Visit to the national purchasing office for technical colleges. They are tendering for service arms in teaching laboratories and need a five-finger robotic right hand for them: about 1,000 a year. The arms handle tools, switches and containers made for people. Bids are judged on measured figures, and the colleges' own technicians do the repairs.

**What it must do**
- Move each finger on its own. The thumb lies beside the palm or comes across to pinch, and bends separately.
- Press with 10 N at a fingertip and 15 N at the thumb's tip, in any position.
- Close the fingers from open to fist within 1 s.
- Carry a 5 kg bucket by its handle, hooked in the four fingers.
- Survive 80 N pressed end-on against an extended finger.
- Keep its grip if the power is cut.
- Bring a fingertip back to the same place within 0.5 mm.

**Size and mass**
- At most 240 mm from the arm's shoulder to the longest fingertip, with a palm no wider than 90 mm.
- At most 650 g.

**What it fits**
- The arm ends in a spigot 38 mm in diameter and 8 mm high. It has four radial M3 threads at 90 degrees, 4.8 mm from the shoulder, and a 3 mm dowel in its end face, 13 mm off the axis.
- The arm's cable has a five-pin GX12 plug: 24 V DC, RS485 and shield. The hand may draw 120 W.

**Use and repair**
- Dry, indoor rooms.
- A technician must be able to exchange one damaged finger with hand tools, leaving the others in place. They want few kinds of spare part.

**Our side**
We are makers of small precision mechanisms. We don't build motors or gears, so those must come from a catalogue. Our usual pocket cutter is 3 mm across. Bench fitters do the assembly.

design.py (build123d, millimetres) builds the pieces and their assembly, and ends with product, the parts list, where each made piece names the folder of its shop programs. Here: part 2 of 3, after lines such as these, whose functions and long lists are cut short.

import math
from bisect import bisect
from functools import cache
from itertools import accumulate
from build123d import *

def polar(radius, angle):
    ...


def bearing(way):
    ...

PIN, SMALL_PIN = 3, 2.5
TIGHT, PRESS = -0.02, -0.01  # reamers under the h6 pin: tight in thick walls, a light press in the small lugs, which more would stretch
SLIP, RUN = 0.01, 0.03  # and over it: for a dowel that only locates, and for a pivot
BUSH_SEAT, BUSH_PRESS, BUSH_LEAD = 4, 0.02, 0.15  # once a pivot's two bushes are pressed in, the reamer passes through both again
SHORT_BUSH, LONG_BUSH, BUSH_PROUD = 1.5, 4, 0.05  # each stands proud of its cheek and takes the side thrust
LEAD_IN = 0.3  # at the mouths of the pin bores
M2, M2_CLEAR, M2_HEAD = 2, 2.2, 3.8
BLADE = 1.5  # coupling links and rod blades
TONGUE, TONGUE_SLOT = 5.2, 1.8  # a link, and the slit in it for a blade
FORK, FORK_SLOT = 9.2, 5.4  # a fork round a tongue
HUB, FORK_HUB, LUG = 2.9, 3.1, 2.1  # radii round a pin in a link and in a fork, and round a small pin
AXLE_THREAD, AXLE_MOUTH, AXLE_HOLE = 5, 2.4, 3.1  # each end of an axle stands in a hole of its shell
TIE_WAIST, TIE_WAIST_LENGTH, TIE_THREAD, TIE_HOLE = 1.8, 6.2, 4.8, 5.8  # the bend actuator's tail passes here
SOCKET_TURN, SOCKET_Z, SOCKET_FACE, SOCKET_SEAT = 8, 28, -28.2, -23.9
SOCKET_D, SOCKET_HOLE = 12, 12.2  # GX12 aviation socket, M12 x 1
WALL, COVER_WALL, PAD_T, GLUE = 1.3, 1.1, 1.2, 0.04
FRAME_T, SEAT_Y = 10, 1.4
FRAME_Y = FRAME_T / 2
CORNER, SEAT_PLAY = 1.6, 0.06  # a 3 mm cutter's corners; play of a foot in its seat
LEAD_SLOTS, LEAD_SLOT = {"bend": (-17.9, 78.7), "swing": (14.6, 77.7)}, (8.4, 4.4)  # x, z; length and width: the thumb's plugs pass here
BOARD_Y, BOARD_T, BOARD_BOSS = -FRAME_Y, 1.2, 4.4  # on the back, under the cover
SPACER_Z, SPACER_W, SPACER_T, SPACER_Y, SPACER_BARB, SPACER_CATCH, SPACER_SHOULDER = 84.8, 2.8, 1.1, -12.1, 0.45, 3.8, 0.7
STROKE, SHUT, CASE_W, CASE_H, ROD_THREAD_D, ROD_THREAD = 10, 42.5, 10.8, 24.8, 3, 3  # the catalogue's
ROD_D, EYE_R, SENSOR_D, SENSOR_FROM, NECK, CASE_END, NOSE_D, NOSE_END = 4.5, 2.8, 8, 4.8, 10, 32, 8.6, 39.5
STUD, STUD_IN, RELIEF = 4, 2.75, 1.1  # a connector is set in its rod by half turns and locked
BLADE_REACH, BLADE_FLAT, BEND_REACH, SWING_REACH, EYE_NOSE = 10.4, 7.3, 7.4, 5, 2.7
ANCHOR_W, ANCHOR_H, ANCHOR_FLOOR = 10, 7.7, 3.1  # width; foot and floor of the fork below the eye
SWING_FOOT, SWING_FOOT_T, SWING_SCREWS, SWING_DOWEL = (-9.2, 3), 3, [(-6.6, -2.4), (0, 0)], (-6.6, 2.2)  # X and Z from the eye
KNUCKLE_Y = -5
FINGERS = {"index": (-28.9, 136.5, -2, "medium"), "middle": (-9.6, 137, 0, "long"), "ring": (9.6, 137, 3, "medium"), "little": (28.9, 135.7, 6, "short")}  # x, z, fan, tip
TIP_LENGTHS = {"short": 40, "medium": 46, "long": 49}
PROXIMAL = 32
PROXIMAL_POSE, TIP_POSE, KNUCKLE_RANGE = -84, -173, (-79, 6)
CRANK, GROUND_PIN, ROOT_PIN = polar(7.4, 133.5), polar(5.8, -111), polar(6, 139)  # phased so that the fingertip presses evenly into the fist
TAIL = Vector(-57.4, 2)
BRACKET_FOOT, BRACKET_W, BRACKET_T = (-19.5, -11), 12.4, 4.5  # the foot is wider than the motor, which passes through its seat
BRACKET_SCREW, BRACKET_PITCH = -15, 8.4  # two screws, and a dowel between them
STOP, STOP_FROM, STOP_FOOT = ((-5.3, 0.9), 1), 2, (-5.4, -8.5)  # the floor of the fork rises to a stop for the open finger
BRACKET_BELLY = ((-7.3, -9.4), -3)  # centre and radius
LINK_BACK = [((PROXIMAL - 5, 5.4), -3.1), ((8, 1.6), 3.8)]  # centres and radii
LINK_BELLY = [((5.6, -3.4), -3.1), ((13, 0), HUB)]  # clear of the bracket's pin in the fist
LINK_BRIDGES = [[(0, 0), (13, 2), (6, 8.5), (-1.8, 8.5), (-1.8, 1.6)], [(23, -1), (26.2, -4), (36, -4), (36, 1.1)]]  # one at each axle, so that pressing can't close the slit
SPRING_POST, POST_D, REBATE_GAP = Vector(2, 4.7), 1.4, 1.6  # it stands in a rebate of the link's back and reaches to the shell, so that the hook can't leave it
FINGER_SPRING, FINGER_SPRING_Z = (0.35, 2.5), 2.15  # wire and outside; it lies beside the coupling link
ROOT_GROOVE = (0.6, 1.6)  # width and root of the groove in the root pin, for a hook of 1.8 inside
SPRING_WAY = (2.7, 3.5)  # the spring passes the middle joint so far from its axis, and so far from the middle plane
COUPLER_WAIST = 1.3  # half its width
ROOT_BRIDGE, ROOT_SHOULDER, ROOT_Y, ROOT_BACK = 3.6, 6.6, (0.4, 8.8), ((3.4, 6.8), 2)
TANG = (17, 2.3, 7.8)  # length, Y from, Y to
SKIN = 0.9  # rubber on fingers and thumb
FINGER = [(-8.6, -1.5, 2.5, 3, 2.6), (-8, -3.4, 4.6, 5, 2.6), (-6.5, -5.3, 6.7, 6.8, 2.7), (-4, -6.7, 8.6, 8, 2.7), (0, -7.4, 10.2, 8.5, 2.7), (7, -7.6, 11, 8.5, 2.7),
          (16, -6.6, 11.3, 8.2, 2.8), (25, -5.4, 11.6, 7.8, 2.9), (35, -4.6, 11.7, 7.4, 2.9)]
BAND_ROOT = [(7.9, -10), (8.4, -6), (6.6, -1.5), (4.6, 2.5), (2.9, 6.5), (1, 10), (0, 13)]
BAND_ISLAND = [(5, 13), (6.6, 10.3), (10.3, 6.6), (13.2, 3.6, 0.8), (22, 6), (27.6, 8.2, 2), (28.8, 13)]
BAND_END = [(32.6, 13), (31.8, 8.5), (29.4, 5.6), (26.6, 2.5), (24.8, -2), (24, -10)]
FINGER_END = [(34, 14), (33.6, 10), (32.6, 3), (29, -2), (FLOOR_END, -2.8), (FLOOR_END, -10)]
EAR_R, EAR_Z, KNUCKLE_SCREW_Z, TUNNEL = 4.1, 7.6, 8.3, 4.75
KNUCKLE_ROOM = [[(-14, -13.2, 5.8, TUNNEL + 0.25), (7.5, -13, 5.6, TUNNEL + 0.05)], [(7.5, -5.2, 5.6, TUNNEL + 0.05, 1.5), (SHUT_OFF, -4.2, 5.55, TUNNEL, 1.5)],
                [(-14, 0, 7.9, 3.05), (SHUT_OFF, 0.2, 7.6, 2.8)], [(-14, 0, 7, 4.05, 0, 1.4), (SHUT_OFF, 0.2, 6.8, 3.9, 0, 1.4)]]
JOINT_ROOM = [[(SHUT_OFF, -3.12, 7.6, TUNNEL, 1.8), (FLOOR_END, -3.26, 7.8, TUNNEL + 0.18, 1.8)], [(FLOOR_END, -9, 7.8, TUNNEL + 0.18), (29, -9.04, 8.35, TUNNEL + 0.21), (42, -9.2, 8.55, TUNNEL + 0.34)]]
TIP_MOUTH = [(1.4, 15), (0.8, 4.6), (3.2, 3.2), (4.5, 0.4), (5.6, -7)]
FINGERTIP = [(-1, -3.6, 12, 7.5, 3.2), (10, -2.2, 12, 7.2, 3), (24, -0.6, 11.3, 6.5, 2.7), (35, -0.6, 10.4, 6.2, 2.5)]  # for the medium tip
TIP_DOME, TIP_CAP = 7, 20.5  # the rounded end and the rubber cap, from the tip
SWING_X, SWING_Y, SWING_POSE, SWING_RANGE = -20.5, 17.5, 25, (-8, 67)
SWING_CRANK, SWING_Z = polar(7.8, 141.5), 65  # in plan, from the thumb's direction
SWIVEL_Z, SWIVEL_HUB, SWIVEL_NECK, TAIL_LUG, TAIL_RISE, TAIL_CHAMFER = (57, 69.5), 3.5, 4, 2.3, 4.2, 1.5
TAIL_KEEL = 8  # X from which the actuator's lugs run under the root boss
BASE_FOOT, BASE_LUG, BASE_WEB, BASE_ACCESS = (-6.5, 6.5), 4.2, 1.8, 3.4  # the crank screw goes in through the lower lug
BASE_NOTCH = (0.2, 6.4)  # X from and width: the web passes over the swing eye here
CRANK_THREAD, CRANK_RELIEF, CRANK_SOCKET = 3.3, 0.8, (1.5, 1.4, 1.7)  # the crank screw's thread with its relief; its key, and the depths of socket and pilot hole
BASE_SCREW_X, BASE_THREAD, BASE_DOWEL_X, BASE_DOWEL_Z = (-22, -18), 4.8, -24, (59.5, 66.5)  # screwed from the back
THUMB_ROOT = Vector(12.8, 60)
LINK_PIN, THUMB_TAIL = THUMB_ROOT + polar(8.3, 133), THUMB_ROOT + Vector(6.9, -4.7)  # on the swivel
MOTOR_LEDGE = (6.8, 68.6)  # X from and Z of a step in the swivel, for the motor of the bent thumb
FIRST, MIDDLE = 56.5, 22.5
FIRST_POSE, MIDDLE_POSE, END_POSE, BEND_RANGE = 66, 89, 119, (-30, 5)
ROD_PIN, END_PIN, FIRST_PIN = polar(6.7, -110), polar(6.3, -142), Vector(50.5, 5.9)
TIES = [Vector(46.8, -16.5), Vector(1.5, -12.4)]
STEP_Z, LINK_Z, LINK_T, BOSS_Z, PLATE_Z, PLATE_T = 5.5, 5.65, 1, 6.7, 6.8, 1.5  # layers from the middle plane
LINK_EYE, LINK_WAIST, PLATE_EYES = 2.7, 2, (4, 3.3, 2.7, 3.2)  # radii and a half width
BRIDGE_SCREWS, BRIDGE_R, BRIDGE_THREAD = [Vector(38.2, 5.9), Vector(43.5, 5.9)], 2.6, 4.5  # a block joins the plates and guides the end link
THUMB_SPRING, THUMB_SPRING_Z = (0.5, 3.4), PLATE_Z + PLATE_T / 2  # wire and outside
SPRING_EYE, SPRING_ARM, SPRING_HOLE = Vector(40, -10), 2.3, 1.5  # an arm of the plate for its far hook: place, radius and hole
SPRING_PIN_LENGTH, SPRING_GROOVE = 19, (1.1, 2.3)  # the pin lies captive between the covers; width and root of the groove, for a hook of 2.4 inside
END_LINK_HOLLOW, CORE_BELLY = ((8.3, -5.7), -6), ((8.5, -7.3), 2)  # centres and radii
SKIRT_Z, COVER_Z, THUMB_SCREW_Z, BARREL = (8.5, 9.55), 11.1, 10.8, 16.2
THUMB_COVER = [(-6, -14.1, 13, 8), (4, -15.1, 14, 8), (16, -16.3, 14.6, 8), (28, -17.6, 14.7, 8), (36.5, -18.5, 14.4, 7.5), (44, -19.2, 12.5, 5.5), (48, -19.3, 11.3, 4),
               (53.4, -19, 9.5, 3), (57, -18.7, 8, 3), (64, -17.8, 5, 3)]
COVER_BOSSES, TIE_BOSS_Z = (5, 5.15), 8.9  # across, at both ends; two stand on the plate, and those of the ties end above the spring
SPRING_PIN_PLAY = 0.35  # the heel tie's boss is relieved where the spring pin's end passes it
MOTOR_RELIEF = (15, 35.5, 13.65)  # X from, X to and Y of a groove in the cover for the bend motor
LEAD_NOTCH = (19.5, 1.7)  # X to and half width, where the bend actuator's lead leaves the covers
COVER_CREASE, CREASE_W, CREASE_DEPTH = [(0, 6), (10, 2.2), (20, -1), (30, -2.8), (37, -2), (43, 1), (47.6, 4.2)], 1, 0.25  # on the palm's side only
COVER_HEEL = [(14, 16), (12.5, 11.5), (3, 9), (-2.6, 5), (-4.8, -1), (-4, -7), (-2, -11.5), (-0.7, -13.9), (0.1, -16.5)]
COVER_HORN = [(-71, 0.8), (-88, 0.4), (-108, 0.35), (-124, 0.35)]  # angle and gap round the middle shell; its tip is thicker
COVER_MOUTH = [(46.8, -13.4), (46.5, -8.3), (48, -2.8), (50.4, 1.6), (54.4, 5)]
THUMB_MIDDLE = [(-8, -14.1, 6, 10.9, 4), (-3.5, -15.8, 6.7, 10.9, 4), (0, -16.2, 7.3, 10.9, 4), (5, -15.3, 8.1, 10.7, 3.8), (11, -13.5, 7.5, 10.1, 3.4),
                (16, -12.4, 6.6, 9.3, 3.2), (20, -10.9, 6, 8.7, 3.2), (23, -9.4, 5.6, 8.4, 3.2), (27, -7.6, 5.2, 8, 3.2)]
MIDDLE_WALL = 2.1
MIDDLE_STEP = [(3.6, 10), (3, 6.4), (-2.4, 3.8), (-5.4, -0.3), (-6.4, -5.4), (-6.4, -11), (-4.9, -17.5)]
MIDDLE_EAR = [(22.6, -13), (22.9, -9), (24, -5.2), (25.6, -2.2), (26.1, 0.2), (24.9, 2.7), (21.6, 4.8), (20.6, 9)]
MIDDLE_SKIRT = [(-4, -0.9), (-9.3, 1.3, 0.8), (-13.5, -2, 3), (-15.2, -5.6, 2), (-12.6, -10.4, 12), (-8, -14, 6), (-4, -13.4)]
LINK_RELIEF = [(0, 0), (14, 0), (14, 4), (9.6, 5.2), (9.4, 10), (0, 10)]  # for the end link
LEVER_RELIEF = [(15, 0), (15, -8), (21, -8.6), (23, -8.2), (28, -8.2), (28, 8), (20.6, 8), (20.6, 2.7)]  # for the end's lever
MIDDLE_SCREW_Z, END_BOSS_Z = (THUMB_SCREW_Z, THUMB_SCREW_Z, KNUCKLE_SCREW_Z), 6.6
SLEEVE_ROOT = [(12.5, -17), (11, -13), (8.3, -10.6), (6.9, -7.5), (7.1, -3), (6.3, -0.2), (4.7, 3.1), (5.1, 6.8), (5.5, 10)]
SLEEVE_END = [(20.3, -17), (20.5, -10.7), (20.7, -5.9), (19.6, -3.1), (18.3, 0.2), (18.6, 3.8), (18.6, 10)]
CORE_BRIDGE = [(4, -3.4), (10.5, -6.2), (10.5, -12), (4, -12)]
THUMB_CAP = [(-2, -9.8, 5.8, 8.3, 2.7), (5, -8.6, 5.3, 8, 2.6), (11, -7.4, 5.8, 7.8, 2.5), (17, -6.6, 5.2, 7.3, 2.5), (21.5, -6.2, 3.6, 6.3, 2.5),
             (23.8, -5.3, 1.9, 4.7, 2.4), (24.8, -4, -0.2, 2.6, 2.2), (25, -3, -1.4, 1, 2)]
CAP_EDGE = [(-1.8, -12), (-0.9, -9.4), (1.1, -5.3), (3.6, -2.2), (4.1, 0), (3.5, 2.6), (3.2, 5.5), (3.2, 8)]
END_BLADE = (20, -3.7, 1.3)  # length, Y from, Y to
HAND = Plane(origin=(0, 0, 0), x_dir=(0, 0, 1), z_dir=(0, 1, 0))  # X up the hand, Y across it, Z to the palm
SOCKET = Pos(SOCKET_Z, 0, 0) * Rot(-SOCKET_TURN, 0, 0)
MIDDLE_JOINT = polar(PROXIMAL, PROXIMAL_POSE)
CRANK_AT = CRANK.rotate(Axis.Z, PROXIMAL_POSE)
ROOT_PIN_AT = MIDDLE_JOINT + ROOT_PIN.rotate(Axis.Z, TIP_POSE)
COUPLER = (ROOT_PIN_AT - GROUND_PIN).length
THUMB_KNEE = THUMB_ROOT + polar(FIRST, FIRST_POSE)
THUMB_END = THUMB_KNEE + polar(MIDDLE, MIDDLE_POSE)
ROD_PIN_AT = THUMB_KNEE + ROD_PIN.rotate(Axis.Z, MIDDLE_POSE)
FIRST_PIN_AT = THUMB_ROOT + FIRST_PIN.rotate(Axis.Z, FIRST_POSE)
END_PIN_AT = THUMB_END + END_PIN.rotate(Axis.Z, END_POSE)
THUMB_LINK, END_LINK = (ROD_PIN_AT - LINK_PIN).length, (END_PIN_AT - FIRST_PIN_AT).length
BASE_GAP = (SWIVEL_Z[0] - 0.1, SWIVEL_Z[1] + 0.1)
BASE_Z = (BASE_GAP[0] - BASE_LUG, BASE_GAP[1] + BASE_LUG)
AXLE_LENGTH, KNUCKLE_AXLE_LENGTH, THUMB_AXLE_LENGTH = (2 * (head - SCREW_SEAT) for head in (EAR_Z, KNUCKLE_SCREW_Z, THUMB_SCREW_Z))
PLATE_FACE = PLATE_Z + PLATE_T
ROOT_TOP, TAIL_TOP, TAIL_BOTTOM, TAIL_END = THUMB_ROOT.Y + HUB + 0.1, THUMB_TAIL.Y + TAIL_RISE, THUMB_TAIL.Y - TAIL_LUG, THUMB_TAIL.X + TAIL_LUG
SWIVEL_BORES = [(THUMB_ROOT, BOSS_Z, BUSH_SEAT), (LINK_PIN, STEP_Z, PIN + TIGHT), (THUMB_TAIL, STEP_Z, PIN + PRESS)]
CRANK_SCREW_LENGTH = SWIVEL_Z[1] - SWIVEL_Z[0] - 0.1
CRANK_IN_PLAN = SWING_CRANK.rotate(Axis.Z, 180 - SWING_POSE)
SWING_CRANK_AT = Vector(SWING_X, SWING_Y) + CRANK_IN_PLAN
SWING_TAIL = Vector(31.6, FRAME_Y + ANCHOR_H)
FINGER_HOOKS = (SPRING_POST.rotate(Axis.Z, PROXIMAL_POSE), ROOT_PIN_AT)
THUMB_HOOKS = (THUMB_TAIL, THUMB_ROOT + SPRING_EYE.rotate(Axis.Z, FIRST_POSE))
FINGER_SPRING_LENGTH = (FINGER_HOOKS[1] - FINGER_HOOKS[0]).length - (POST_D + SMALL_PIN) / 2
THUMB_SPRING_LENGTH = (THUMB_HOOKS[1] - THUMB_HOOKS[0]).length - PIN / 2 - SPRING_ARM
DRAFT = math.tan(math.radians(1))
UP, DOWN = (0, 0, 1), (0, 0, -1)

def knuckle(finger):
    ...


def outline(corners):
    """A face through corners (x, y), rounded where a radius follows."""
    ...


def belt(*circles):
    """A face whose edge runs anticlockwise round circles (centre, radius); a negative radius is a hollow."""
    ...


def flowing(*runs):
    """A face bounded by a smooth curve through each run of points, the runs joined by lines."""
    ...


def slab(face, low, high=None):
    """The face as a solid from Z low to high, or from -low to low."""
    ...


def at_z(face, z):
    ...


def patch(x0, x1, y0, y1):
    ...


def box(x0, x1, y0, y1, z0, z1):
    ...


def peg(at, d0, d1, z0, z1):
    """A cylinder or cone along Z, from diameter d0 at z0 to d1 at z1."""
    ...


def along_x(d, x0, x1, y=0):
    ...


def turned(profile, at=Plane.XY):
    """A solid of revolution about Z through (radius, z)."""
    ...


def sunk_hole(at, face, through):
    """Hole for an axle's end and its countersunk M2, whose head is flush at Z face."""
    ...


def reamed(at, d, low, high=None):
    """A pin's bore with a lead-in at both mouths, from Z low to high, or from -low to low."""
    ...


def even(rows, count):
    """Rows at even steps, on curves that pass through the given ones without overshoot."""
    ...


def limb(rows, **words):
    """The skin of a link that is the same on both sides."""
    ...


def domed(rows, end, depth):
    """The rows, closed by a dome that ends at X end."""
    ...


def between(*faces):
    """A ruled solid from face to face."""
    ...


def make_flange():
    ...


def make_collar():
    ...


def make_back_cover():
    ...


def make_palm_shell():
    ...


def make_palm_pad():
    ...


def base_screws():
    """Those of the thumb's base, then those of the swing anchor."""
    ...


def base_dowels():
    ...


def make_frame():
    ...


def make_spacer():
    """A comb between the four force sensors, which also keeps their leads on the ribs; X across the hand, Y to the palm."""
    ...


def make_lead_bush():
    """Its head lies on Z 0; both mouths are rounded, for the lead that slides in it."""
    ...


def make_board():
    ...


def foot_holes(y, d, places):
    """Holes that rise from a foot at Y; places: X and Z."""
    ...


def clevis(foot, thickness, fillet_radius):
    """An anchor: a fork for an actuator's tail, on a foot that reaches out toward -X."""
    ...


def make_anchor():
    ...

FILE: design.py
def make_swing_anchor():
    with BuildPart() as anchor:
        add(clevis(SWING_FOOT, SWING_FOOT_T, CORNER))
        extrude(foot_holes(-ANCHOR_H, M2, SWING_SCREWS) + foot_holes(-ANCHOR_H, PIN + SLIP, [SWING_DOWEL]), ANCHOR_H, mode=Mode.SUBTRACT)
    return anchor.part


# ---- Fingers
def stop_face():
    """Two points of the proximal link's heel, as it lies when the finger is open."""
    facing = bearing(CRANK) + PROXIMAL_POSE - KNUCKLE_RANGE[0] + math.degrees(math.acos((HUB - LUG) / CRANK.length))
    return [tuple(polar(HUB + SLIP, facing) + polar(along, facing - 90))[:2] for along in (CRANK.length, STOP_FROM)]


def make_bracket():
    seat, (low, high) = KNUCKLE_Y - SEAT_Y, BRACKET_FOOT
    top = seat + BRACKET_T
    side = belt(((0, 0), FORK_HUB), STOP, ((high, top + HUB), -HUB), ((low + 1, top - 1), 1), ((low, seat), 0), BRACKET_BELLY, (GROUND_PIN, LUG))
    with BuildPart() as bracket:
        extrude(side, FORK / 2, both=True)
        extrude(side & patch(low, high, seat, top), BRACKET_W / 2, both=True)
        extrude(outline([*stop_face(), STOP_FOOT, (10, -10), (10, 10)]), FORK_SLOT / 2, both=True, mode=Mode.SUBTRACT)
        add([reamed((0, 0), BUSH_SEAT, FORK / 2), reamed(GROUND_PIN, SMALL_PIN + PRESS, FORK / 2)], mode=Mode.SUBTRACT)
        holes = foot_holes(seat, M2_CLEAR, [(BRACKET_SCREW, way * BRACKET_PITCH / 2) for way in (-1, 1)]) + foot_holes(seat, PIN + TIGHT, [(BRACKET_SCREW, 0)])
        extrude(holes, BRACKET_T, mode=Mode.SUBTRACT)
    return bracket.part


def make_proximal_link():
    reach = POST_D / 2 + REBATE_GAP
    x, y = SPRING_POST.X - reach, SPRING_POST.Y - reach
    end = PROXIMAL + HUB
    with BuildPart() as link:
        extrude(belt(((0, 0), HUB), *LINK_BELLY, ((PROXIMAL, 0), HUB), *LINK_BACK, (CRANK, LUG)), TONGUE / 2, both=True)
        extrude(patch(-10, PROXIMAL + 8, -10, 10) - [outline(bridge) for bridge in LINK_BRIDGES], TONGUE_SLOT / 2, both=True, mode=Mode.SUBTRACT)
        extrude(at_z(outline([(x, y, reach), (end, SPRING_WAY[0]), (end, 10), (x, 10)]), BLADE / 2), TONGUE, UP, mode=Mode.SUBTRACT)
        with BuildSketch(Plane.XY.offset(BLADE / 2)):
            with Locations(SPRING_POST):
                Circle(POST_D / 2)
        extrude(amount=(FORK - BLADE) / 2)
        add([reamed(at, pin + PRESS, TONGUE / 2) for at, pin in (((0, 0), PIN), ((PROXIMAL, 0), PIN), (CRANK, SMALL_PIN))], mode=Mode.SUBTRACT)
    return link.part


def coil(wire, outside, length):
    """A close-wound extension spring between its two hooks"""
    with BuildPart() as spring:
        with BuildSketch():
            Circle(outside / 2)
            Circle(outside / 2 - wire, mode=Mode.SUBTRACT)
        extrude(amount=length)
    return spring.part


def make_finger_spring():
    return coil(*FINGER_SPRING, FINGER_SPRING_LENGTH)


def make_thumb_spring():
    return coil(*THUMB_SPRING, THUMB_SPRING_LENGTH)


def flat_link(length, thickness, ends, waist):
    """A straight link with a waist; ends: (radius, bore) of its two eyes."""
    (r0, d0), (r1, d1), blend = *ends, 4
    near, far = (math.sqrt((r + blend + 0.05) ** 2 - (waist + blend) ** 2) for r in (r0, r1))
    with BuildPart() as link:
        extrude(belt(((0, 0), r0), ((near, -waist - blend), -blend), ((length - far, -waist - blend), -blend), ((length, 0), r1),
                     ((length - far, waist + blend), -blend), ((near, waist + blend), -blend)), thickness, UP)
        for x, d in ((0, d0), (length, d1)):
            with Locations((x, 0)):
                Hole(d / 2, depth=2 * thickness)
    return link.part


def make_coupler():
    return flat_link(COUPLER, BLADE, [(LUG, SMALL_PIN + RUN)] * 2, COUPLER_WAIST)


def make_root():
    (length, low, high), (front, back) = TANG, ROOT_Y
    tang = [(ROOT_BRIDGE + 1, front), (ROOT_SHOULDER, front), (ROOT_SHOULDER, low, 1.3), (length, low, 1), (length, high, 1), (ROOT_SHOULDER + 2.5, high, 2), (ROOT_SHOULDER, back), (ROOT_BRIDGE + 1, high - 0.8)]
    with BuildPart() as root:
        extrude(belt(((0, 0), FORK_HUB), ((ROOT_SHOULDER, front), 0), ((ROOT_SHOULDER, back), 0), ROOT_BACK, (ROOT_PIN, LUG)), FORK / 2, both=True)
        extrude(outline(tang), TONGUE / 2, both=True)
        extrude(patch(-10, ROOT_BRIDGE, -10, 12), FORK_SLOT / 2, both=True, mode=Mode.SUBTRACT)
        extrude(patch(-10, -SPRING_WAY[0], -10, 12), SPRING_WAY[1], UP, mode=Mode.SUBTRACT)
        add([reamed((0, 0), BUSH_SEAT, FORK / 2), reamed(ROOT_PIN, SMALL_PIN + PRESS, FORK / 2)], mode=Mode.SUBTRACT)
    return root.part


def axle_end(length, thread):
    """Radius and Z of a pin's tapped end, from outside in."""
    end, r, mouth = length / 2, PIN / 2, AXLE_MOUTH / 2
    return [(r, end - 0.4), (r - 0.15, end), (mouth, end), (M2 / 2, end - mouth + M2 / 2), (M2 / 2, end - thread), (0.8, end - thread)]


def axle(length):
    with BuildPart() as pin:
        with BuildSketch(Plane.XZ):
            half = axle_end(length, AXLE_THREAD)
            Polygon(*half, *((x, -z) for x, z in half[::-1]), align=None)
        revolve(axis=Axis.Z)
    return pin.part


def make_axle():
    return axle(AXLE_LENGTH)


def make_knuckle_axle():
    return axle(KNUCKLE_AXLE_LENGTH)


def make_thumb_axle():
    return axle(THUMB_AXLE_LENGTH)


def grooved_pin(d, length, groove, z):
    """A pivot pin with a groove at Z z for a spring's hook."""
    end, r, (width, root) = length / 2, d / 2, groove
    with BuildPart() as pin:
        with BuildSketch(Plane.XZ):
            half = [(r, end - 0.4), (r - 0.15, end), (0, end)]
            Polygon(*half, *((x, -z) for x, z in half[::-1]), align=None)
            with Locations((r, z)):
                Rectangle(d - root, width, mode=Mode.SUBTRACT)
        revolve(axis=Axis.Z)
    return pin.part


def make_root_pin():
    """The coupling link turns on it, and the finger's spring hooks in its groove."""
    return grooved_pin(SMALL_PIN, FORK, ROOT_GROOVE, FINGER_SPRING_Z)


def make_spring_pin():
    """The bend actuator's tail turns on it, and the thumb's spring hooks in its groove."""
    return grooved_pin(PIN, SPRING_PIN_LENGTH, SPRING_GROOVE, THUMB_SPRING_Z)


def bush(length):
    """Its thrust face lies on Z 0."""
    with BuildPart() as sleeve:
        with BuildSketch():
            Circle((BUSH_SEAT + BUSH_PRESS) / 2)
            Circle((PIN + RUN) / 2, mode=Mode.SUBTRACT)
        extrude(amount=length)
        chamfer(sleeve.edges().filter_by(GeomType.CIRCLE).group_by(SortBy.RADIUS)[-1], BUSH_LEAD)
    return sleeve.part


def make_short_bush():
    return bush(SHORT_BUSH)


def make_long_bush():
    return bush(LONG_BUSH)


def make_thumb_tie():
    """It joins the covers at their heel."""
    floor, waist = THUMB_AXLE_LENGTH / 2 - TIE_HOLE, TIE_WAIST_LENGTH / 2
    with BuildPart() as tie:
        with BuildSketch(Plane.XZ):
            half = [(TIE_WAIST / 2, waist), (PIN / 2, waist), *axle_end(THUMB_AXLE_LENGTH, TIE_THREAD), (0.8, floor), (0, floor - 0.48)]
            Polygon(*half, *((x, -z) for x, z in half[::-1]), align=None)
        revolve(axis=Axis.Z)
    return tie.part


def make_crank_screw():
    """An M3 set screw whose long plain end is the pin of the swing eye; its socket opens on Z 0."""
    r, pin, (key, depth, pilot) = ROD_THREAD_D / 2, SMALL_PIN / 2, CRANK_SOCKET
    with BuildPart() as screw:
        with BuildSketch(Plane.XZ):
            relief = [(r, CRANK_THREAD - CRANK_RELIEF), (r - 0.35, CRANK_THREAD - CRANK_RELIEF), (r - 0.35, CRANK_THREAD), (pin, CRANK_THREAD)]
            point = [(pin, CRANK_SCREW_LENGTH - 2 * LEAD_IN), (pin - 2 * LEAD_IN, CRANK_SCREW_LENGTH), (0, CRANK_SCREW_LENGTH)]
            Polygon((0, pilot + 0.3 * key), (key / 2 - 0.01, pilot), (key / 2 - 0.01, 0), (r - LEAD_IN, 0), (r, LEAD_IN), *relief, *point, align=None)
        revolve(axis=Axis.Z)
        with BuildSketch():
            RegularPolygon(key / 2, 6, major_radius=False)
        extrude(amount=depth, mode=Mode.SUBTRACT)
    return screw.part


def rod_stud(reach):
    """Radius and Z of a connector's M3 stud, up to its shoulder; the rod's end lies reach behind the eye."""
    end, r = -reach - STUD_IN, ROD_THREAD_D / 2
    return [(0, end), (r - 0.35, end), (r, end + 0.35), (r, end + STUD - RELIEF), (r - 0.35, end + STUD - RELIEF), (r - 0.35, end + STUD)]


def make_rod_blade():
    with BuildPart() as blade:
        with BuildSketch(Plane.XZ):
            stud = rod_stud(BLADE_REACH)
            Polygon(*stud, (ROD_D / 2, stud[-1][1]), (ROD_D / 2, 0), (0, 0), align=None)
            with Locations((0, 0)):
                Circle(ROD_D / 2)
            split(bisect_by=Plane.YZ)
        revolve(axis=Axis.Z)
        for low in (BLADE / 2, -BLADE / 2 - ROD_D):
            add(box(low, low + ROD_D, -ROD_D, ROD_D, -BLADE_FLAT, ROD_D), mode=Mode.SUBTRACT)
        with Locations(Plane.YZ):
            Hole((SMALL_PIN + RUN) / 2, depth=ROD_D)
    return blade.part


def make_rod_eye(reach, pin):
    with BuildPart() as eye:
        with BuildSketch(Plane.XZ):
            r, stud = TONGUE / 2, rod_stud(reach)
            Polygon(*stud, (r - 0.3, stud[-1][1]), (r, stud[-1][1] + 0.3), (r, EYE_NOSE - 1.4), (r - 1.4, EYE_NOSE), (0, EYE_NOSE), align=None)
        revolve(axis=Axis.Z)
        with Locations(Plane.YZ):
            Hole((pin + RUN) / 2, depth=TONGUE)
    return eye.part


@cache
def finger_skin():
    return limb(FINGER, count=24)


@cache
def finger_under_band():
    return limb([(-2, -7.2, 9.5, 8.4, 2.7), *FINGER[4:-1], (36, *FINGER[-1][1:])], wall=SKIN, count=14)


def band_outline():
    return flowing(BAND_ROOT, BAND_END) - outline([*BAND_ISLAND, (BAND_ISLAND[-1][0], 15), (BAND_ISLAND[0][0], 15)])


def tunnel(*stations):
    """A ruled room along X through (x, Y from, Y to, half width), with a chamfered floor and roof where sizes follow."""
    def section(x, y0, y1, half, floor=0, roof=0):
        side = [(y0, half - floor)] * bool(floor) + [(y0 + floor, half), (y1 - roof, half)] + [(y1, half - roof)] * bool(roof)
        return Wire.make_polygon([*((x, y, -z) for y, z in side), *((x, y, z) for y, z in side[::-1])])
    return Solid.make_loft([section(*station) for station in stations], ruled=True)


def finger_rooms():
    """The room that opens to the knuckle and the one that opens to the fingertip."""
    return [tunnel(*first).fuse(*(tunnel(*run) for run in rest)).clean() for first, *rest in (KNUCKLE_ROOM, JOINT_ROOM)]


def finger_ears():
    ear = outline([(0, TUNNEL - 1), (EAR_R, TUNNEL - 1), (EAR_R - 0.1, EAR_Z, 1.6), (0, EAR_Z)])
    return [turned(ear, Plane((PROXIMAL, 0, 0), z_dir=(0, 0, way))) for way in (1, -1)]


@cache
def finger_outside():
    with BuildPart() as outside:
        add(finger_skin())
        add(slab(band_outline(), 12) - finger_under_band(), mode=Mode.SUBTRACT)
        ends = [outline([*((x - abs(z) * DRAFT * (y > 0), y) for x, y in FINGER_END), (45, -10), (45, 14)]).moved(Pos(0, 0, z)) for z in (-12, 0, 12)]
        add(between(*ends), mode=Mode.SUBTRACT)
        add(finger_ears())
        for way in (1, -1):
            add([sunk_hole((0, 0), way * KNUCKLE_SCREW_Z, way * 3), sunk_hole((PROXIMAL, 0), way * EAR_Z, way * 3)], mode=Mode.SUBTRACT)
    return outside.part


def make_finger_shell():
    with BuildPart() as shell:
        add(finger_outside())
        for room in finger_rooms():
            add(room, mode=Mode.SUBTRACT)
    return shell.part


def make_finger_band():
    with BuildPart() as band:
        add(finger_skin())
        add(slab(band_outline(), 12), mode=Mode.INTERSECT)
        add(finger_under_band(), mode=Mode.SUBTRACT)
    return band.part


def tip_rows(size):
    stretch = (TIP_LENGTHS[size] - TIP_DOME - 10) / (TIP_LENGTHS["medium"] - TIP_DOME - 10)
    return [(x if x <= 10 else 10 + (x - 10) * stretch, *rest) for x, *rest in FINGERTIP]


@cache
def tip_skin(size):
    return limb(domed(tip_rows(size), TIP_LENGTHS[size], TIP_DOME), count=30)


@cache
def tip_under_pad(size):
    wall = SKIN + 0.2
    rows = [(x - (x < 0), y0 + wall, y1 - wall, half - wall, n) for x, y0, y1, half, n in tip_rows(size)]
    return limb(domed(rows, TIP_LENGTHS[size] - 2 * wall, TIP_DOME - 2 * wall), count=30)


def tip_pad_outline(size):
    cap = TIP_LENGTHS[size] - TIP_CAP
    return outline([(8, -6), (55, -6), (55, 15), (cap + 1, 15), (cap, 8.4, 2), (9.4, 6.6, 2.5)])


def tip_room(size):
    length, low, high = TANG
    half, end = TONGUE / 2, TIP_LENGTHS[size] - 7
    return tunnel((-6, -5, 9.1, FORK / 2 + 0.2), (4.6, -4.9, 8.95, FORK / 2 + 0.08)).fuse(
        tunnel((4.6, -0.95, 8.92, FORK / 2 + 0.06), (ROOT_SHOULDER, 0.3, 8.9, FORK / 2 + 0.04)),
        tunnel((ROOT_SHOULDER, 0.35, 8.88, half + 0.16), (ROOT_SHOULDER + 3.2, low - 0.12, high + 0.12, half + 0.12), (length + 0.5, low - 0.04, high + 0.04, half + 0.04), (end, low + 0.4, high - 0.9, half - 0.4))).clean()


@cache
def tip_outside(size):
    edge = flowing(TIP_MOUTH[:2], TIP_MOUTH[1:4], [TIP_MOUTH[4], (-5, -7)], [(-5, 15)])
    with BuildPart() as outside:
        add(tip_skin(size))
        add(slab(tip_pad_outline(size), 12) - tip_under_pad(size), mode=Mode.SUBTRACT)
        add(slab(edge, 12), mode=Mode.SUBTRACT)
    return outside.part


def make_tip_shell(size):
    with BuildPart() as shell:
        add(tip_outside(size))
        add(tip_room(size), mode=Mode.SUBTRACT)
    return shell.part


def make_tip_pad(size):
    with BuildPart() as pad:
        add(tip_skin(size))
        add(slab(tip_pad_outline(size), 12), mode=Mode.INTERSECT)
        add(tip_under_pad(size), mode=Mode.SUBTRACT)
    return pad.part


# ---- Thumb
def make_thumb_base():
    """In plan about the swing axis."""
    back, (low, high), (gap_low, gap_high), (notch, width) = FRAME_Y - SWING_Y, BASE_Z, BASE_GAP, BASE_NOTCH
    web, (left, right) = back + BASE_WEB, BASE_FOOT
    arm = belt(((0, 0), SWIVEL_HUB), ((left, back), 0), ((right, back), 0), (CRANK_IN_PLAN, right - CRANK_IN_PLAN.X))
    with BuildPart() as base:
        extrude(at_z(arm, low), high - low, UP)
        extrude(at_z(patch(-10, 10, web, 10), gap_low), gap_high - gap_low, UP, mode=Mode.SUBTRACT)
        with BuildSketch(Plane.XZ):
            with Locations((notch + width, SWING_Z)):
                SlotOverall(2 * width, width)
        extrude(amount=-back, mode=Mode.SUBTRACT)
        add([reamed((0, 0), PIN + TIGHT, low, high), peg(CRANK_IN_PLAN, BASE_ACCESS, BASE_ACCESS, low, gap_low)], mode=Mode.SUBTRACT)
        for places, d, depth in ((base_screws()[:2], M2, BASE_THREAD), (base_dowels()[:2], PIN + SLIP, BASE_WEB)):
            with Locations(*(Plane((x - SWING_X, back, z), z_dir=(0, -1, 0)) for x, z in places)):
                Hole(d / 2, depth=depth)
    return base.part


def swivel_keep():
    """In plan, what stays of the swivel at the height of the crank's slot."""
    return belt(((0, 0), SWIVEL_HUB - 0.3), ((5, -BOSS_Z - 1), 0), ((25, -BOSS_Z - 1), 0), ((25, BOSS_Z + 1), 0), ((5, BOSS_Z + 1), 0))

def make_swivel():
    """X along the thumb, Z up the swing axis."""
    (low, high), slot = SWIVEL_Z, THUMB_TAIL.X - EYE_R - 1.5
    with BuildPart() as swivel:
        for half, start, end, top in ((STEP_Z, SWIVEL_NECK, LINK_PIN.X + LINK_EYE, high), (BOSS_Z, THUMB_ROOT.X - EYE_R, THUMB_ROOT.X + HUB, ROOT_TOP), (STEP_Z, SWIVEL_NECK, TAIL_END, TAIL_TOP)):
            extrude(at_z(belt(((0, 0), SWIVEL_HUB), ((start, 1 - half), 1), ((end, -half), 0), ((end, half), 0), ((start, half - 1), 1)), low), top - low, UP)
        extrude(at_z(belt(((0, 0), SWIVEL_HUB), ((SWIVEL_NECK, STEP_Z - 1), 1), (SWING_CRANK, LINK_EYE)), low), high - low, UP)
        extrude(at_z(patch(TAIL_KEEL, TAIL_END, -STEP_Z, STEP_Z), low), low - TAIL_BOTTOM, DOWN)
        extrude(at_z(patch(MOTOR_LEDGE[0], TAIL_END, -BOSS_Z, BOSS_Z), MOTOR_LEDGE[1]), high - low, UP, mode=Mode.SUBTRACT)
        extrude(at_z(patch(-15, 10, -12, 12) - swivel_keep(), SWING_Z), FORK_SLOT / 2, both=True, mode=Mode.SUBTRACT)
        extrude(outline([(slot, -FORK_SLOT / 2, CORNER), (30, -FORK_SLOT / 2), (30, FORK_SLOT / 2), (slot, FORK_SLOT / 2, CORNER)]), high, UP, mode=Mode.SUBTRACT)
        for z, way in ((TAIL_TOP, -1), (TAIL_BOTTOM, 1)):
            extrude(Plane.XZ * outline([(TAIL_END - TAIL_CHAMFER, z), (TAIL_END, z), (TAIL_END, z + way * TAIL_CHAMFER)]), BOSS_Z, both=True, mode=Mode.SUBTRACT)
        add([reamed((0, 0), BUSH_SEAT, low, high), reamed(SWING_CRANK, SMALL_PIN + SLIP, low, high), peg(SWING_CRANK, ROD_THREAD_D, ROD_THREAD_D, low, low + CRANK_THREAD)], mode=Mode.SUBTRACT)
        for at, half, d in SWIVEL_BORES:
            add(Plane.XZ * reamed(at, d, -half - 1, half), mode=Mode.SUBTRACT)
    return swivel.part


def make_thumb_plate():
    root, *others = zip(((0, 0), (FIRST, 0), FIRST_PIN, BRIDGE_SCREWS[0]), PLATE_EYES)
    before, after = (((SPRING_EYE.X + way * (SPRING_ARM + CORNER), y - CORNER), -CORNER) for way, y in ((-1, -root[1]), (1, -others[0][1])))
    with BuildPart() as plate:
        extrude(belt(root, before, (SPRING_EYE, SPRING_ARM), after, *others), PLATE_T, UP)
        for places, d in (([(0, 0), FIRST_PIN], PIN + PRESS), ([(FIRST, 0)], BUSH_SEAT), (BRIDGE_SCREWS, M2_CLEAR), ([SPRING_EYE], SPRING_HOLE)):
            with Locations(*places):
                Hole(d / 2, depth=2 * PLATE_T)
    return plate.part


def make_thumb_bridge():
    """It sets the plates' distance, stiffens them against side loads, and keeps the end link in the middle of its axle."""
    with BuildPart() as bridge:
        extrude(belt((BRIDGE_SCREWS[0], BRIDGE_R), (FIRST_PIN, BRIDGE_R)), PLATE_Z, both=True)
        extrude(patch(FIRST_PIN.X - LINK_EYE - 0.5, FIRST, 0, 12), TONGUE_SLOT / 2, both=True, mode=Mode.SUBTRACT)
        add(reamed(FIRST_PIN, PIN + RUN, PLATE_Z), mode=Mode.SUBTRACT)
        with Locations(*BRIDGE_SCREWS):
            Hole((M2 - 0.4) / 2, depth=PLATE_Z)
        with Locations(*(Plane(at + (0, 0, way * PLATE_Z), z_dir=(0, 0, way)) for at in BRIDGE_SCREWS for way in (1, -1))):
            Hole(M2 / 2, depth=BRIDGE_THREAD)
    return bridge.part


def make_thumb_link():
    return flat_link(THUMB_LINK, LINK_T, [(LINK_EYE, PIN + RUN)] * 2, LINK_WAIST)


def make_end_link():
    with BuildPart() as link:
        extrude(belt(((0, 0), LINK_EYE), END_LINK_HOLLOW, ((END_LINK, 0), LUG)), BLADE, UP)
        for x, d in ((0, PIN), (END_LINK, SMALL_PIN)):
            with Locations((x, 0)):
                Hole((d + RUN) / 2, depth=2 * BLADE)
    return link.part


def make_thumb_core():
    with BuildPart() as core:
        extrude(belt(((0, 0), FORK_HUB), (ROD_PIN, HUB), CORE_BELLY, ((MIDDLE, 0), HUB)), FORK / 2, both=True)
        extrude(belt(((0, 0), HUB), (ROD_PIN, LINK_EYE)), STEP_Z, both=True)
        Cylinder(LINK_EYE, 2 * BOSS_Z)
        extrude(patch(-10, MIDDLE + 8, -15, 10) - outline(CORE_BRIDGE), FORK_SLOT / 2, both=True, mode=Mode.SUBTRACT)
        add([reamed(at, PIN + PRESS, half) for at, half in (((0, 0), BOSS_Z), (ROD_PIN, STEP_Z), ((MIDDLE, 0), FORK / 2))], mode=Mode.SUBTRACT)
    return core.part


def end_bridge():
    edge, side = END_PIN.normalized() * 3, END_PIN.normalized().rotate(Axis.Z, 90) * 6
    return outline([tuple(p)[:2] for p in (edge - side, edge + side, Vector(END_BLADE[0] + 1, -7), Vector(END_BLADE[0] + 1, 5))])


def make_thumb_end():
    length, low, high = END_BLADE
    with BuildPart() as end:
        extrude(belt(((0, 0), HUB), (END_PIN, LUG), ((0.5, low - 4), -4), ((length - 1, low + 1), 1), ((length - 1, high - 1), 1), ((4.1, high + 3), -3)), TONGUE / 2, both=True)
        extrude(patch(-12, 2, -10, 10) - end_bridge(), TONGUE_SLOT / 2, both=True, mode=Mode.SUBTRACT)
        add([reamed((0, 0), BUSH_SEAT, TONGUE / 2), reamed(END_PIN, SMALL_PIN + PRESS, TONGUE / 2)], mode=Mode.SUBTRACT)
    return end.part


@cache
def thumb_cover_skin(wall=0):
    wires, top = [], COVER_Z - wall
    for x, y0, y1, radius, _ in even([(*row, 0) for row in THUMB_COVER], 16):
        y0, y1, lean = y0 + wall, y1 - wall, 1.5 * DRAFT
        face = outline([(y0 - wall * lean, -wall), (y1 + wall * lean, -wall), (y1 - top * lean, top, radius - wall), (y0 + top * lean, top, 1.6 - wall)])
        wires.append((Plane.YZ.offset(x) * face).outer_wire())
    return Solid.make_loft(wires)


def thumb_cover_screws():
    return [Vector(0, 0), FIRST_PIN, *TIES]


def cover_crease():
    def groove(z, half):
        return flowing([(x, y + half) for x, y in COVER_CREASE], [(x, y - half) for x, y in COVER_CREASE[::-1]]).moved(Pos(0, 0, z))
    return between(groove(COVER_Z - CREASE_DEPTH, CREASE_W / 4), groove(COVER_Z + CREASE_DEPTH, 3 * CREASE_W / 4))


@cache
def thumb_cover_outside(side):
    def kept(z):
        lean = z * DRAFT
        horn = [Vector(FIRST, 0) + polar(BARREL + gap + lean, a) for a, gap in COVER_HORN]
        return flowing([(x + lean, y) for x, y in COVER_HEEL], [(0.4, -22), (horn[0].X - lean, -22)], [tuple(p) for p in horn],
                       [(x - lean, y) for x, y in COVER_MOUTH], [(54.7 - lean, 16)]).moved(Pos(0, 0, z))
    with BuildPart() as outside:
        add(thumb_cover_skin())
        add(between(kept(-1), kept(COVER_Z + 1)), mode=Mode.INTERSECT)
        add([sunk_hole(at, THUMB_SCREW_Z, PLATE_FACE - 0.1) for at in thumb_cover_screws()], mode=Mode.SUBTRACT)
        if side > 0:
            add(cover_crease(), mode=Mode.SUBTRACT)
    return outside.part


@cache
def thumb_cover_room():
    with BuildPart() as room:
        add(thumb_cover_skin(WALL))
        way = 2 * ((THUMB_TAIL - THUMB_ROOT).length + SPRING_PIN_PLAY) + PIN
        add([peg(at, *COVER_BOSSES, PLATE_FACE, COVER_Z) for at in thumb_cover_screws() if at not in TIES], mode=Mode.SUBTRACT)
        add([peg(at, *COVER_BOSSES, TIE_BOSS_Z, COVER_Z) - peg((0, 0), way + 0.15, way, PLATE_FACE, COVER_Z) for at in TIES], mode=Mode.SUBTRACT)
        add([peg(at, AXLE_HOLE + 0.25, AXLE_HOLE + 0.05, -1, TIE_BOSS_Z) for at in TIES])
        add(box(FIRST_PIN.X, FIRST + 2, 0, 12, -1, BLADE / 2 + 0.4))  # the end link leaves here
        start, end, reach = MOTOR_RELIEF
        add(box(start - 5, LEAD_NOTCH[0], reach - 3, reach + 3, -1, LEAD_NOTCH[1]))
        add(along_x(CASE_W + 0.4, start, end, reach - CASE_W / 2 - 0.2) & box(start, end, 0, reach + 1, -1, COVER_Z))
    return room.part


def make_thumb_cover(side=1):
    with BuildPart() as cover:
        add(thumb_cover_outside(side))
        add(thumb_cover_room(), mode=Mode.SUBTRACT)
        if side < 0:
            mirror(about=Plane.XY, mode=Mode.REPLACE)
    return cover.part


def sleeve_outline():
    return flowing(SLEEVE_ROOT, SLEEVE_END[::-1])


def middle_screws():
    """Each screw's place and the height of its head."""
    return list(zip((Vector(0, 0), ROD_PIN, Vector(MIDDLE, 0)), MIDDLE_SCREW_Z))


@cache
def middle_outside():
    with BuildPart() as outside:
        add(limb(THUMB_MIDDLE, side=1, count=16))
        add(slab(sleeve_outline(), 14) - limb(THUMB_MIDDLE, wall=SKIN, side=1, past=0.5, count=16), mode=Mode.SUBTRACT)
        add(between(*(flowing([(x + z * DRAFT, y) for x, y in MIDDLE_STEP], [(x - z * DRAFT, y) for x, y in MIDDLE_EAR]).moved(Pos(0, 0, z)) for z in (-1, 12))), mode=Mode.INTERSECT)
        add(slab(outline(MIDDLE_SKIRT), *SKIRT_Z))
        add([sunk_hole(at, face, 4) for at, face in middle_screws()], mode=Mode.SUBTRACT)
    return outside.part


@cache
def middle_room():
    top = SKIRT_Z[0]
    with BuildPart() as room:
        add(limb(THUMB_MIDDLE, wall=MIDDLE_WALL, side=1, past=1, count=16))
        add(box(-12, 4.5, -12, 12, top, 12), mode=Mode.SUBTRACT)
        add(peg((MIDDLE, 0), 5.4, 5.5, END_BOSS_Z, 9), mode=Mode.SUBTRACT)
        add(between(*(outline([(-9, -10 + z * DRAFT), (3.9 - z * DRAFT, -10 + z * DRAFT, 2), (3.9 - z * DRAFT, 4.2), (1.5 - z * DRAFT, 10), (-9, 10)]).moved(Pos(0, 0, z)) for z in (-1, top))))  # plates and links
        add(between(*(belt(((0, 0), 3.5 - z * DRAFT), ((MIDDLE, 0), 3.3 - z * DRAFT)).moved(Pos(0, 0, z)) for z in (-1, FORK / 2 + 0.2))))  # core
        add(peg((MIDDLE, 0), AXLE_HOLE + 0.4, AXLE_HOLE + 0.2, -1, FORK / 2 + 1))
        extrude(at_z(outline(LINK_RELIEF), -1), BLADE / 2 + 1.4, UP)
        extrude(at_z(outline(LEVER_RELIEF), -1), TONGUE / 2 + 1.3, UP)
    return room.part


def make_middle_shell(side=1):
    with BuildPart() as shell:
        add(middle_outside())
        add(middle_room(), mode=Mode.SUBTRACT)
        if side < 0:
            mirror(about=Plane.XY, mode=Mode.REPLACE)
    return shell.part


@cache
def sleeve_blank():
    with BuildPart() as blank:
        add(limb(THUMB_MIDDLE, count=16))
        add(slab(sleeve_outline(), 14), mode=Mode.INTERSECT)
    return blank.part


@cache
def sleeve_bed():
    return limb(THUMB_MIDDLE, wall=SKIN, count=16)


def make_thumb_band():
    with BuildPart() as band:
        add(sleeve_blank())
        add(sleeve_bed(), mode=Mode.SUBTRACT)
    return band.part


@cache
def cap_outside():
    with BuildPart() as outside:
        add(limb(THUMB_CAP, count=24))
        add(slab(flowing(CAP_EDGE, [(-6, 8), (-6, -12)]), 12), mode=Mode.SUBTRACT)
    return outside.part


def cap_room():
    length, low, high = END_BLADE
    return box(-8, length + GLUE, low - GLUE, high + GLUE, -TONGUE / 2 - GLUE, TONGUE / 2 + GLUE)


def make_thumb_cap():
    with BuildPart() as cap:
        add(cap_outside())
        add(cap_room(), mode=Mode.SUBTRACT)
    return cap.part


# ---- Bought parts
ROD_LENGTH, NUT_LENGTH = 20, 3


def make_actuator(turn):
    """turn: where the motor lies, in degrees about the rod."""
    half, motor = CASE_W / 2, CASE_H - CASE_W
    body = Plane.YZ * slab(belt(((0, 0), half), ((motor, 0), half)), NECK, CASE_END)
    grooves = [box(x, x + 0.9, y0, y1, z0, z1) for x in range(14, 30, 2) for y0, y1, z0, z1 in ((5, motor + 2, -half, 0.5 - half), (5, motor + 2, half - 0.5, half), (-half, 0.6 - half, -half, half))]
    with BuildPart() as case:
        add(slab(belt(((0, 0), EYE_R), ((SENSOR_FROM, -EYE_R), 0), ((SENSOR_FROM, EYE_R), 0)), TONGUE / 2))
        add([along_x(SENSOR_D, SENSOR_FROM, NECK), body.rotate(Axis.X, turn), along_x(NOSE_D, CASE_END, NOSE_END)])
        add([groove.rotate(Axis.X, turn) for groove in grooves], mode=Mode.SUBTRACT)
        add(along_x(ROD_D + 0.06, SHUT - ROD_LENGTH, SHUT), mode=Mode.SUBTRACT)
        add(along_x(6.06, SHUT - ROD_LENGTH, SHUT - ROD_LENGTH + NUT_LENGTH + STROKE), mode=Mode.SUBTRACT)
        Hole((PIN + RUN) / 2, depth=TONGUE)
    return case.part


def make_actuator_rod():
    with BuildPart() as rod:
        add([along_x(ROD_D, -ROD_LENGTH, 0), along_x(6, -ROD_LENGTH, NUT_LENGTH - ROD_LENGTH)])
        add([along_x(ROD_THREAD_D, -ROD_THREAD, 0), along_x(ROD_THREAD_D - 0.5, -ROD_THREAD - 1, 0)], mode=Mode.SUBTRACT)
    return rod.part


def crossed(part, size, top, depth):
    """The screw with a cross recess in its head."""
    wing = slab(outline([(-size / 2, top + 0.1), (-size / 6, top - depth), (size / 6, top - depth), (size / 2, top + 0.1)]), size / 9)
    with BuildPart() as screw:
        add(part)
        add([Plane.XZ * wing, Plane.YZ * wing], mode=Mode.SUBTRACT)
    return screw.part


def make_sunk_screw(length):
    return crossed(turned([(0, 0), (M2_HEAD / 2, 0), (M2_HEAD / 2, -0.2), (M2 / 2, -1.1), (M2 / 2, 0.2 - length), (0.8, -length), (0, -length)]), 2.1, 0, 1)


def make_pan_screw(d, length, head, high, point=0.2):
    return crossed(turned([(0, high), (head / 2, high, high / 2), (head / 2, 0), (d / 2, 0), (d / 2, point - length), (0.8 * d / 2 - (point - 0.2) / 3, -length), (0, -length)]), d, high, 0.7 * high)


def socket_screw(profile, key):
    """A screw with a hexagon socket; its profile begins in the middle of the head's top."""
    with BuildPart() as screw:
        add(turned(profile))
        with BuildSketch(Plane.XY.offset(profile[0][1])):
            RegularPolygon(key / 2, 6, major_radius=False)
        extrude(amount=-0.6 * key, mode=Mode.SUBTRACT)
    return screw.part


def make_foot_screw():
    return socket_screw([(0, 0), (4.48, 0), (2, -2.48), (2, -11.6), (1.6, -12), (0, -12)], 2.5)


def make_cap_screw(length):
    return socket_screw([(0, 2), (1.7, 2), (1.9, 1.8), (1.9, 0), (1, 0), (1, 0.2 - length), (0.8, -length), (0, -length)], 1.5)


def make_button_screw():
    return socket_screw([(0, 1.3), (0.9, 1.3), (1.75, 0.4, 0.6), (1.75, 0), (1, 0), (1, -4.8), (0.8, -5), (0, -5)], 1.3)


def make_dowel(d, length):
    """As ISO 8734: a lead of 15 degrees at Z 0, the struck end rounded."""
    r, lead = d / 2, d / 6
    with BuildPart() as dowel:
        revolve(Plane.XZ * outline([(0, 0), (r - lead * math.tan(math.radians(15)), 0), (r, lead), (r, length, 0.08 * d), (0, length)]), Axis.Z)
    return dowel.part


SOCKET_FRONT, SOCKET_BACK, SOCKET_BORE, SOCKET_PINS = 6.4, 7.5, 9.6, 5.4  # GX12, front mounting


def make_socket_shell():
    r, bore = SOCKET_D / 2, SOCKET_BORE / 2
    crests = [p for k in range(4) for p in ((r, 1.9 + k), (r - 0.3, 2.3 + k), (r, 2.7 + k))]
    outside = [(r, -SOCKET_BACK), (r, 0), (7.5, 0), (7.5, 1.1), (7.1, 1.5), (r, 1.5), *crests, (r, SOCKET_FRONT - 0.4), (r - 0.4, SOCKET_FRONT)]
    with BuildPart() as shell:
        revolve(Plane.XZ * outline([(bore, -SOCKET_BACK), *outside, (bore, SOCKET_FRONT), (bore, -2), (bore + 0.4, -2), (bore + 0.4, -4), (bore, -4)]), Axis.Z)
        add(box(-5.3, -4, -1.1, 1.1, 2, SOCKET_FRONT), mode=Mode.SUBTRACT)  # the slot for the plug's key
    return shell.part


def socket_pin():
    return turned([(0, -SOCKET_BACK - 3.5), (0.45, -SOCKET_BACK - 3.5), (0.45, -4), (0.8, -4), (0.8, -2), (0.45, -2), (0.45, SOCKET_FRONT - 1.5), (0, SOCKET_FRONT - 1.5)])


def make_socket_insert():
    bore, lip = SOCKET_BORE / 2, SOCKET_FRONT - 0.5
    with BuildPart() as insert:
        revolve(Plane.XZ * outline([(0, -SOCKET_BACK), (bore, -SOCKET_BACK), (bore, -4), (bore + 0.4, -4), (bore + 0.4, -2), (bore, -2), (bore, lip), (bore - 0.5, lip), (bore - 0.5, 1), (0, 1)]), Axis.Z)
        with PolarLocations(SOCKET_PINS / 2, 5):
            add(socket_pin(), mode=Mode.SUBTRACT)
    return insert.part


def make_socket_pins():
    with BuildPart() as pins:
        with PolarLocations(SOCKET_PINS / 2, 5):
            add(socket_pin())
    return pins.part


def make_socket_nut():
    with BuildPart() as nut:
        add(turned([(SOCKET_D / 2, 0), (7.2, 0), (7.2, 2), (SOCKET_D / 2, 2)]))
        add(box(-8, 8, -0.7, 0.7, 0, 0.8), mode=Mode.SUBTRACT)
    return nut.part


if __name__ == "__main__":
    def link(frame, at, angle):
        return frame * Pos(at) * Rot(0, 0, angle)

    def toward(frame, start, end):
        return link(frame, start, bearing(end - start))

    def both_sides(frame, at, height):
        return [frame * Pos(at) * flip * Pos(0, 0, height) for flip in (Rot(0, 0, 0), Rot(180, 0, 0))]

    origin, hand, upside_down, on_rod = Vector(0, 0), HAND.location, Rot(180, 0, 0), Rot(0, 90, 0)
    knuckles = [knuckle(finger) for finger in FINGERS]
    proximals = [link(k, origin, PROXIMAL_POSE) for k in knuckles]
    tips = [link(k, MIDDLE_JOINT, TIP_POSE) for k in knuckles]
    cases = [toward(k, TAIL, CRANK_AT) for k in knuckles]
    blades = [link(k, CRANK_AT, bearing(CRANK_AT - TAIL)) for k in knuckles]
    swivel = Pos(SWING_X, SWING_Y) * Rot(0, 0, 180 - SWING_POSE)
    thumb = swivel * Plane.XZ.location
    first, middle, end = link(thumb, THUMB_ROOT, FIRST_POSE), link(thumb, THUMB_KNEE, MIDDLE_POSE), link(thumb, THUMB_END, END_POSE)
    heel = Pos(0, 0, SWING_Z)
    folded = [toward(thumb, THUMB_TAIL, ROD_PIN_AT), toward(heel, SWING_TAIL, SWING_CRANK_AT)]
    eyes = [link(thumb, ROD_PIN_AT, bearing(ROD_PIN_AT - THUMB_TAIL)), link(heel, SWING_CRANK_AT, bearing(SWING_CRANK_AT - SWING_TAIL))]
    anchors, swing_anchor = [k * Pos(TAIL) for k in knuckles], heel * Pos(SWING_TAIL)
    socket = hand * SOCKET * Pos(0, 0, SOCKET_FACE) * upside_down

    def in_hand(points, y, way=1):
        return [hand * Pos(z, x, y) * Rot(90 - 90 * way, 0, 0) for x, z in points]

    def hooked(frame, hooks, pin, z):
        """A spring's place, from the face of its first pin toward the second."""
        return toward(frame, *hooks) * Pos(pin / 2, 0, z) * on_rod

    def in_cheeks(frame, at, face):
        """The places of a fork's two bushes, whose cheeks begin at Z face."""
        return both_sides(frame, at, face - BUSH_PROUD)

    def in_tongue(frame, at, face):
        """The places of a tongue's two bushes, which ends at Z face."""
        return [side * upside_down for side in both_sides(frame, at, face + BUSH_PROUD)]

    finger_springs, thumb_spring = [hooked(k, FINGER_HOOKS, POST_D, FINGER_SPRING_Z) for k in knuckles], hooked(thumb, THUMB_HOOKS, PIN, THUMB_SPRING_Z)
    bracket, proximal_link, coupler, root, anchor = make_bracket(), make_proximal_link(), make_coupler(), make_root(), make_anchor()
    finger_shell, finger_band, rod_blade, finger_spring = make_finger_shell(), make_finger_band(), make_rod_blade(), make_finger_spring()
    tip_shell, tip_pad = ({size: make(size) for size in TIP_LENGTHS} for make in (make_tip_shell, make_tip_pad))
    actuator, rod, lead_bush = make_actuator(0), make_actuator_rod(), make_lead_bush()
    knuckle_axle, finger_axle, thumb_axle, thumb_plate, thumb_link = make_knuckle_axle(), make_axle(), make_thumb_axle(), make_thumb_plate(), make_thumb_link()
    root_pin, short_bush, long_bush = make_root_pin(), make_short_bush(), make_long_bush()
    shell_screw, seat_screw, base_screw, foot_screw, bridge_screw = make_sunk_screw(5), make_cap_screw(8), make_cap_screw(10), make_foot_screw(), make_button_screw()
    pan_screw, cover_screw = make_pan_screw(M2, 5, 4, 1.6), make_pan_screw(1.6, 5, 2.5, 0.8)
    palm_screw, heel_screw = (make_pan_screw(2.2, length, 4.2, 1.8, 1.8) for length in (16, 13))
    crank_pin, coupler_pin, tail_pin, link_pin, foot_dowel = (make_dowel(*size) for size in ((SMALL_PIN, 5), (SMALL_PIN, 9), (PIN, 10), (PIN, 16), (PIN, 8)))

    assembly = Compound(children=[
        Location() * make_flange(),  # Flange-1
        hand * make_frame(),  # Frame-1
        hand * make_collar(),  # Collar-1
        hand * make_back_cover(),  # Back cover-1
        hand * make_palm_shell(),  # Palm shell-1
        hand * make_palm_pad(),  # Palm pad-1
        hand * Pos(0, 0, BOARD_Y) * Rot(0, 180, 0) * make_board(),  # Main board-1
        Pos(0, 0, SPACER_Z) * make_spacer(),  # Sensor spacer-1
        *[at * lead_bush for at in in_hand(LEAD_SLOTS.values(), FRAME_Y)],  # Lead bush
        socket * make_socket_shell(),  # Socket shell-1
        socket * make_socket_insert(),  # Socket insert-1
        socket * make_socket_pins(),  # Socket pins-1
        socket * Pos(0, 0, SOCKET_FACE - SOCKET_SEAT - 2) * make_socket_nut(),  # Socket nut-1
        *[at * anchor for at in anchors],  # Tail anchor
        swing_anchor * make_swing_anchor(),  # Swing anchor-1
        *[at * bracket for at in knuckles],  # Knuckle bracket
        *[at * proximal_link for at in proximals],  # Proximal link
        *[at * finger_shell for at in proximals],  # Finger shell
        *[at * finger_band for at in proximals],  # Finger band
        *[toward(k, GROUND_PIN, ROOT_PIN_AT) * Pos(0, 0, -BLADE / 2) * coupler for k in knuckles],  # Coupling link
        *[at * root for at in tips],  # Fingertip root
        *[at * finger_spring for at in finger_springs],  # Finger spring
        *[at * tip_shell["medium"] for at in tips[::2]],  # Medium tip shell
        *[at * tip_pad["medium"] for at in tips[::2]],  # Medium tip pad
        tips[1] * tip_shell["long"],  # Long tip shell-1
        tips[1] * tip_pad["long"],  # Long tip pad-1
        tips[3] * tip_shell["short"],  # Short tip shell-1
        tips[3] * tip_pad["short"],  # Short tip pad-1
        *[at * upside_down * actuator for at in cases],  # Finger actuator
        *[at * Pos(-BLADE_REACH, 0) * rod for at in blades],  # Finger actuator rod
        *[at * on_rod * rod_blade for at in blades],  # Rod blade
        folded[0] * actuator,  # Bend actuator-1
        eyes[0] * Pos(-BEND_REACH, 0) * rod,  # Bend actuator rod-1
        folded[1] * make_actuator(90),  # Swing actuator-1
        eyes[1] * Pos(-SWING_REACH, 0) * rod,  # Swing actuator rod-1
        eyes[0] * on_rod * make_rod_eye(BEND_REACH, PIN),  # Bend eye-1
        eyes[1] * on_rod * make_rod_eye(SWING_REACH, SMALL_PIN),  # Swing eye-1
        Pos(SWING_X, SWING_Y) * make_thumb_base(),  # Thumb base-1
        swivel * make_swivel(),  # Thumb swivel-1
        *[first * Pos(0, 0, z) * thumb_plate for z in (PLATE_Z, -PLATE_FACE)],  # Thumb plate
        first * make_thumb_bridge(),  # Thumb bridge-1
        thumb_spring * make_thumb_spring(),  # Thumb spring-1
        *[toward(thumb, LINK_PIN, ROD_PIN_AT) * Pos(0, 0, z) * thumb_link for z in (LINK_Z, -LINK_Z - LINK_T)],  # Thumb link
        first * make_thumb_cover(1),  # Thumb palm cover-1
        first * make_thumb_cover(-1),  # Thumb back cover-1
        middle * make_thumb_core(),  # Thumb core-1
        middle * make_middle_shell(1),  # Thumb palm shell-1
        middle * make_middle_shell(-1),  # Thumb back shell-1
        middle * make_thumb_band(),  # Thumb band-1
        toward(thumb, FIRST_PIN_AT, END_PIN_AT) * Pos(0, 0, -BLADE / 2) * make_end_link(),  # Thumb end link-1
        end * make_thumb_end(),  # Thumb end-1
        end * make_thumb_cap(),  # Thumb cap-1
        *[at * short_bush for frame in (*knuckles, *tips) for at in in_cheeks(frame, origin, FORK_SLOT / 2)],  # Short bush
        *[at * short_bush for at in in_cheeks(middle, origin, PLATE_Z) + in_tongue(end, origin, TONGUE / 2)],  # Short bush
        *[at * long_bush for at in in_tongue(swivel * Pos(0, 0, sum(SWIVEL_Z) / 2), origin, (SWIVEL_Z[1] - SWIVEL_Z[0]) / 2) + in_tongue(first, origin, BOSS_Z)],  # Long bush
        *[at * knuckle_axle for at in (*proximals, middle * Pos(MIDDLE, 0))],  # Knuckle axle
        *[p * Pos(PROXIMAL, 0) * finger_axle for p in proximals],  # Axle
        *[at * thumb_axle for at in (*(first * Pos(p) for p in thumb_cover_screws()[:3]), middle, middle * Pos(ROD_PIN))],  # Thumb axle
        first * Pos(TIES[1]) * make_thumb_tie(),  # Thumb tie-1
        Pos(SWING_CRANK_AT) * Pos(0, 0, SWIVEL_Z[0]) * make_crank_screw(),  # Crank screw-1
        *[at * Pos(0, 0, -2.5) * crank_pin for at in (*(p * Pos(CRANK) for p in proximals), end * Pos(END_PIN))],  # Crank pin
        *[k * Pos(GROUND_PIN) * Pos(0, 0, -4.5) * coupler_pin for k in knuckles],  # Coupler pin
        *[t * Pos(ROOT_PIN) * root_pin for t in tips],  # Root pin
        *[at * Pos(0, 0, -5) * tail_pin for at in (*anchors, swing_anchor)],  # Tail pin
        thumb * Pos(LINK_PIN) * Pos(0, 0, -8) * link_pin,  # Link pin-1
        thumb * Pos(THUMB_TAIL) * make_spring_pin(),  # Spring pin-1
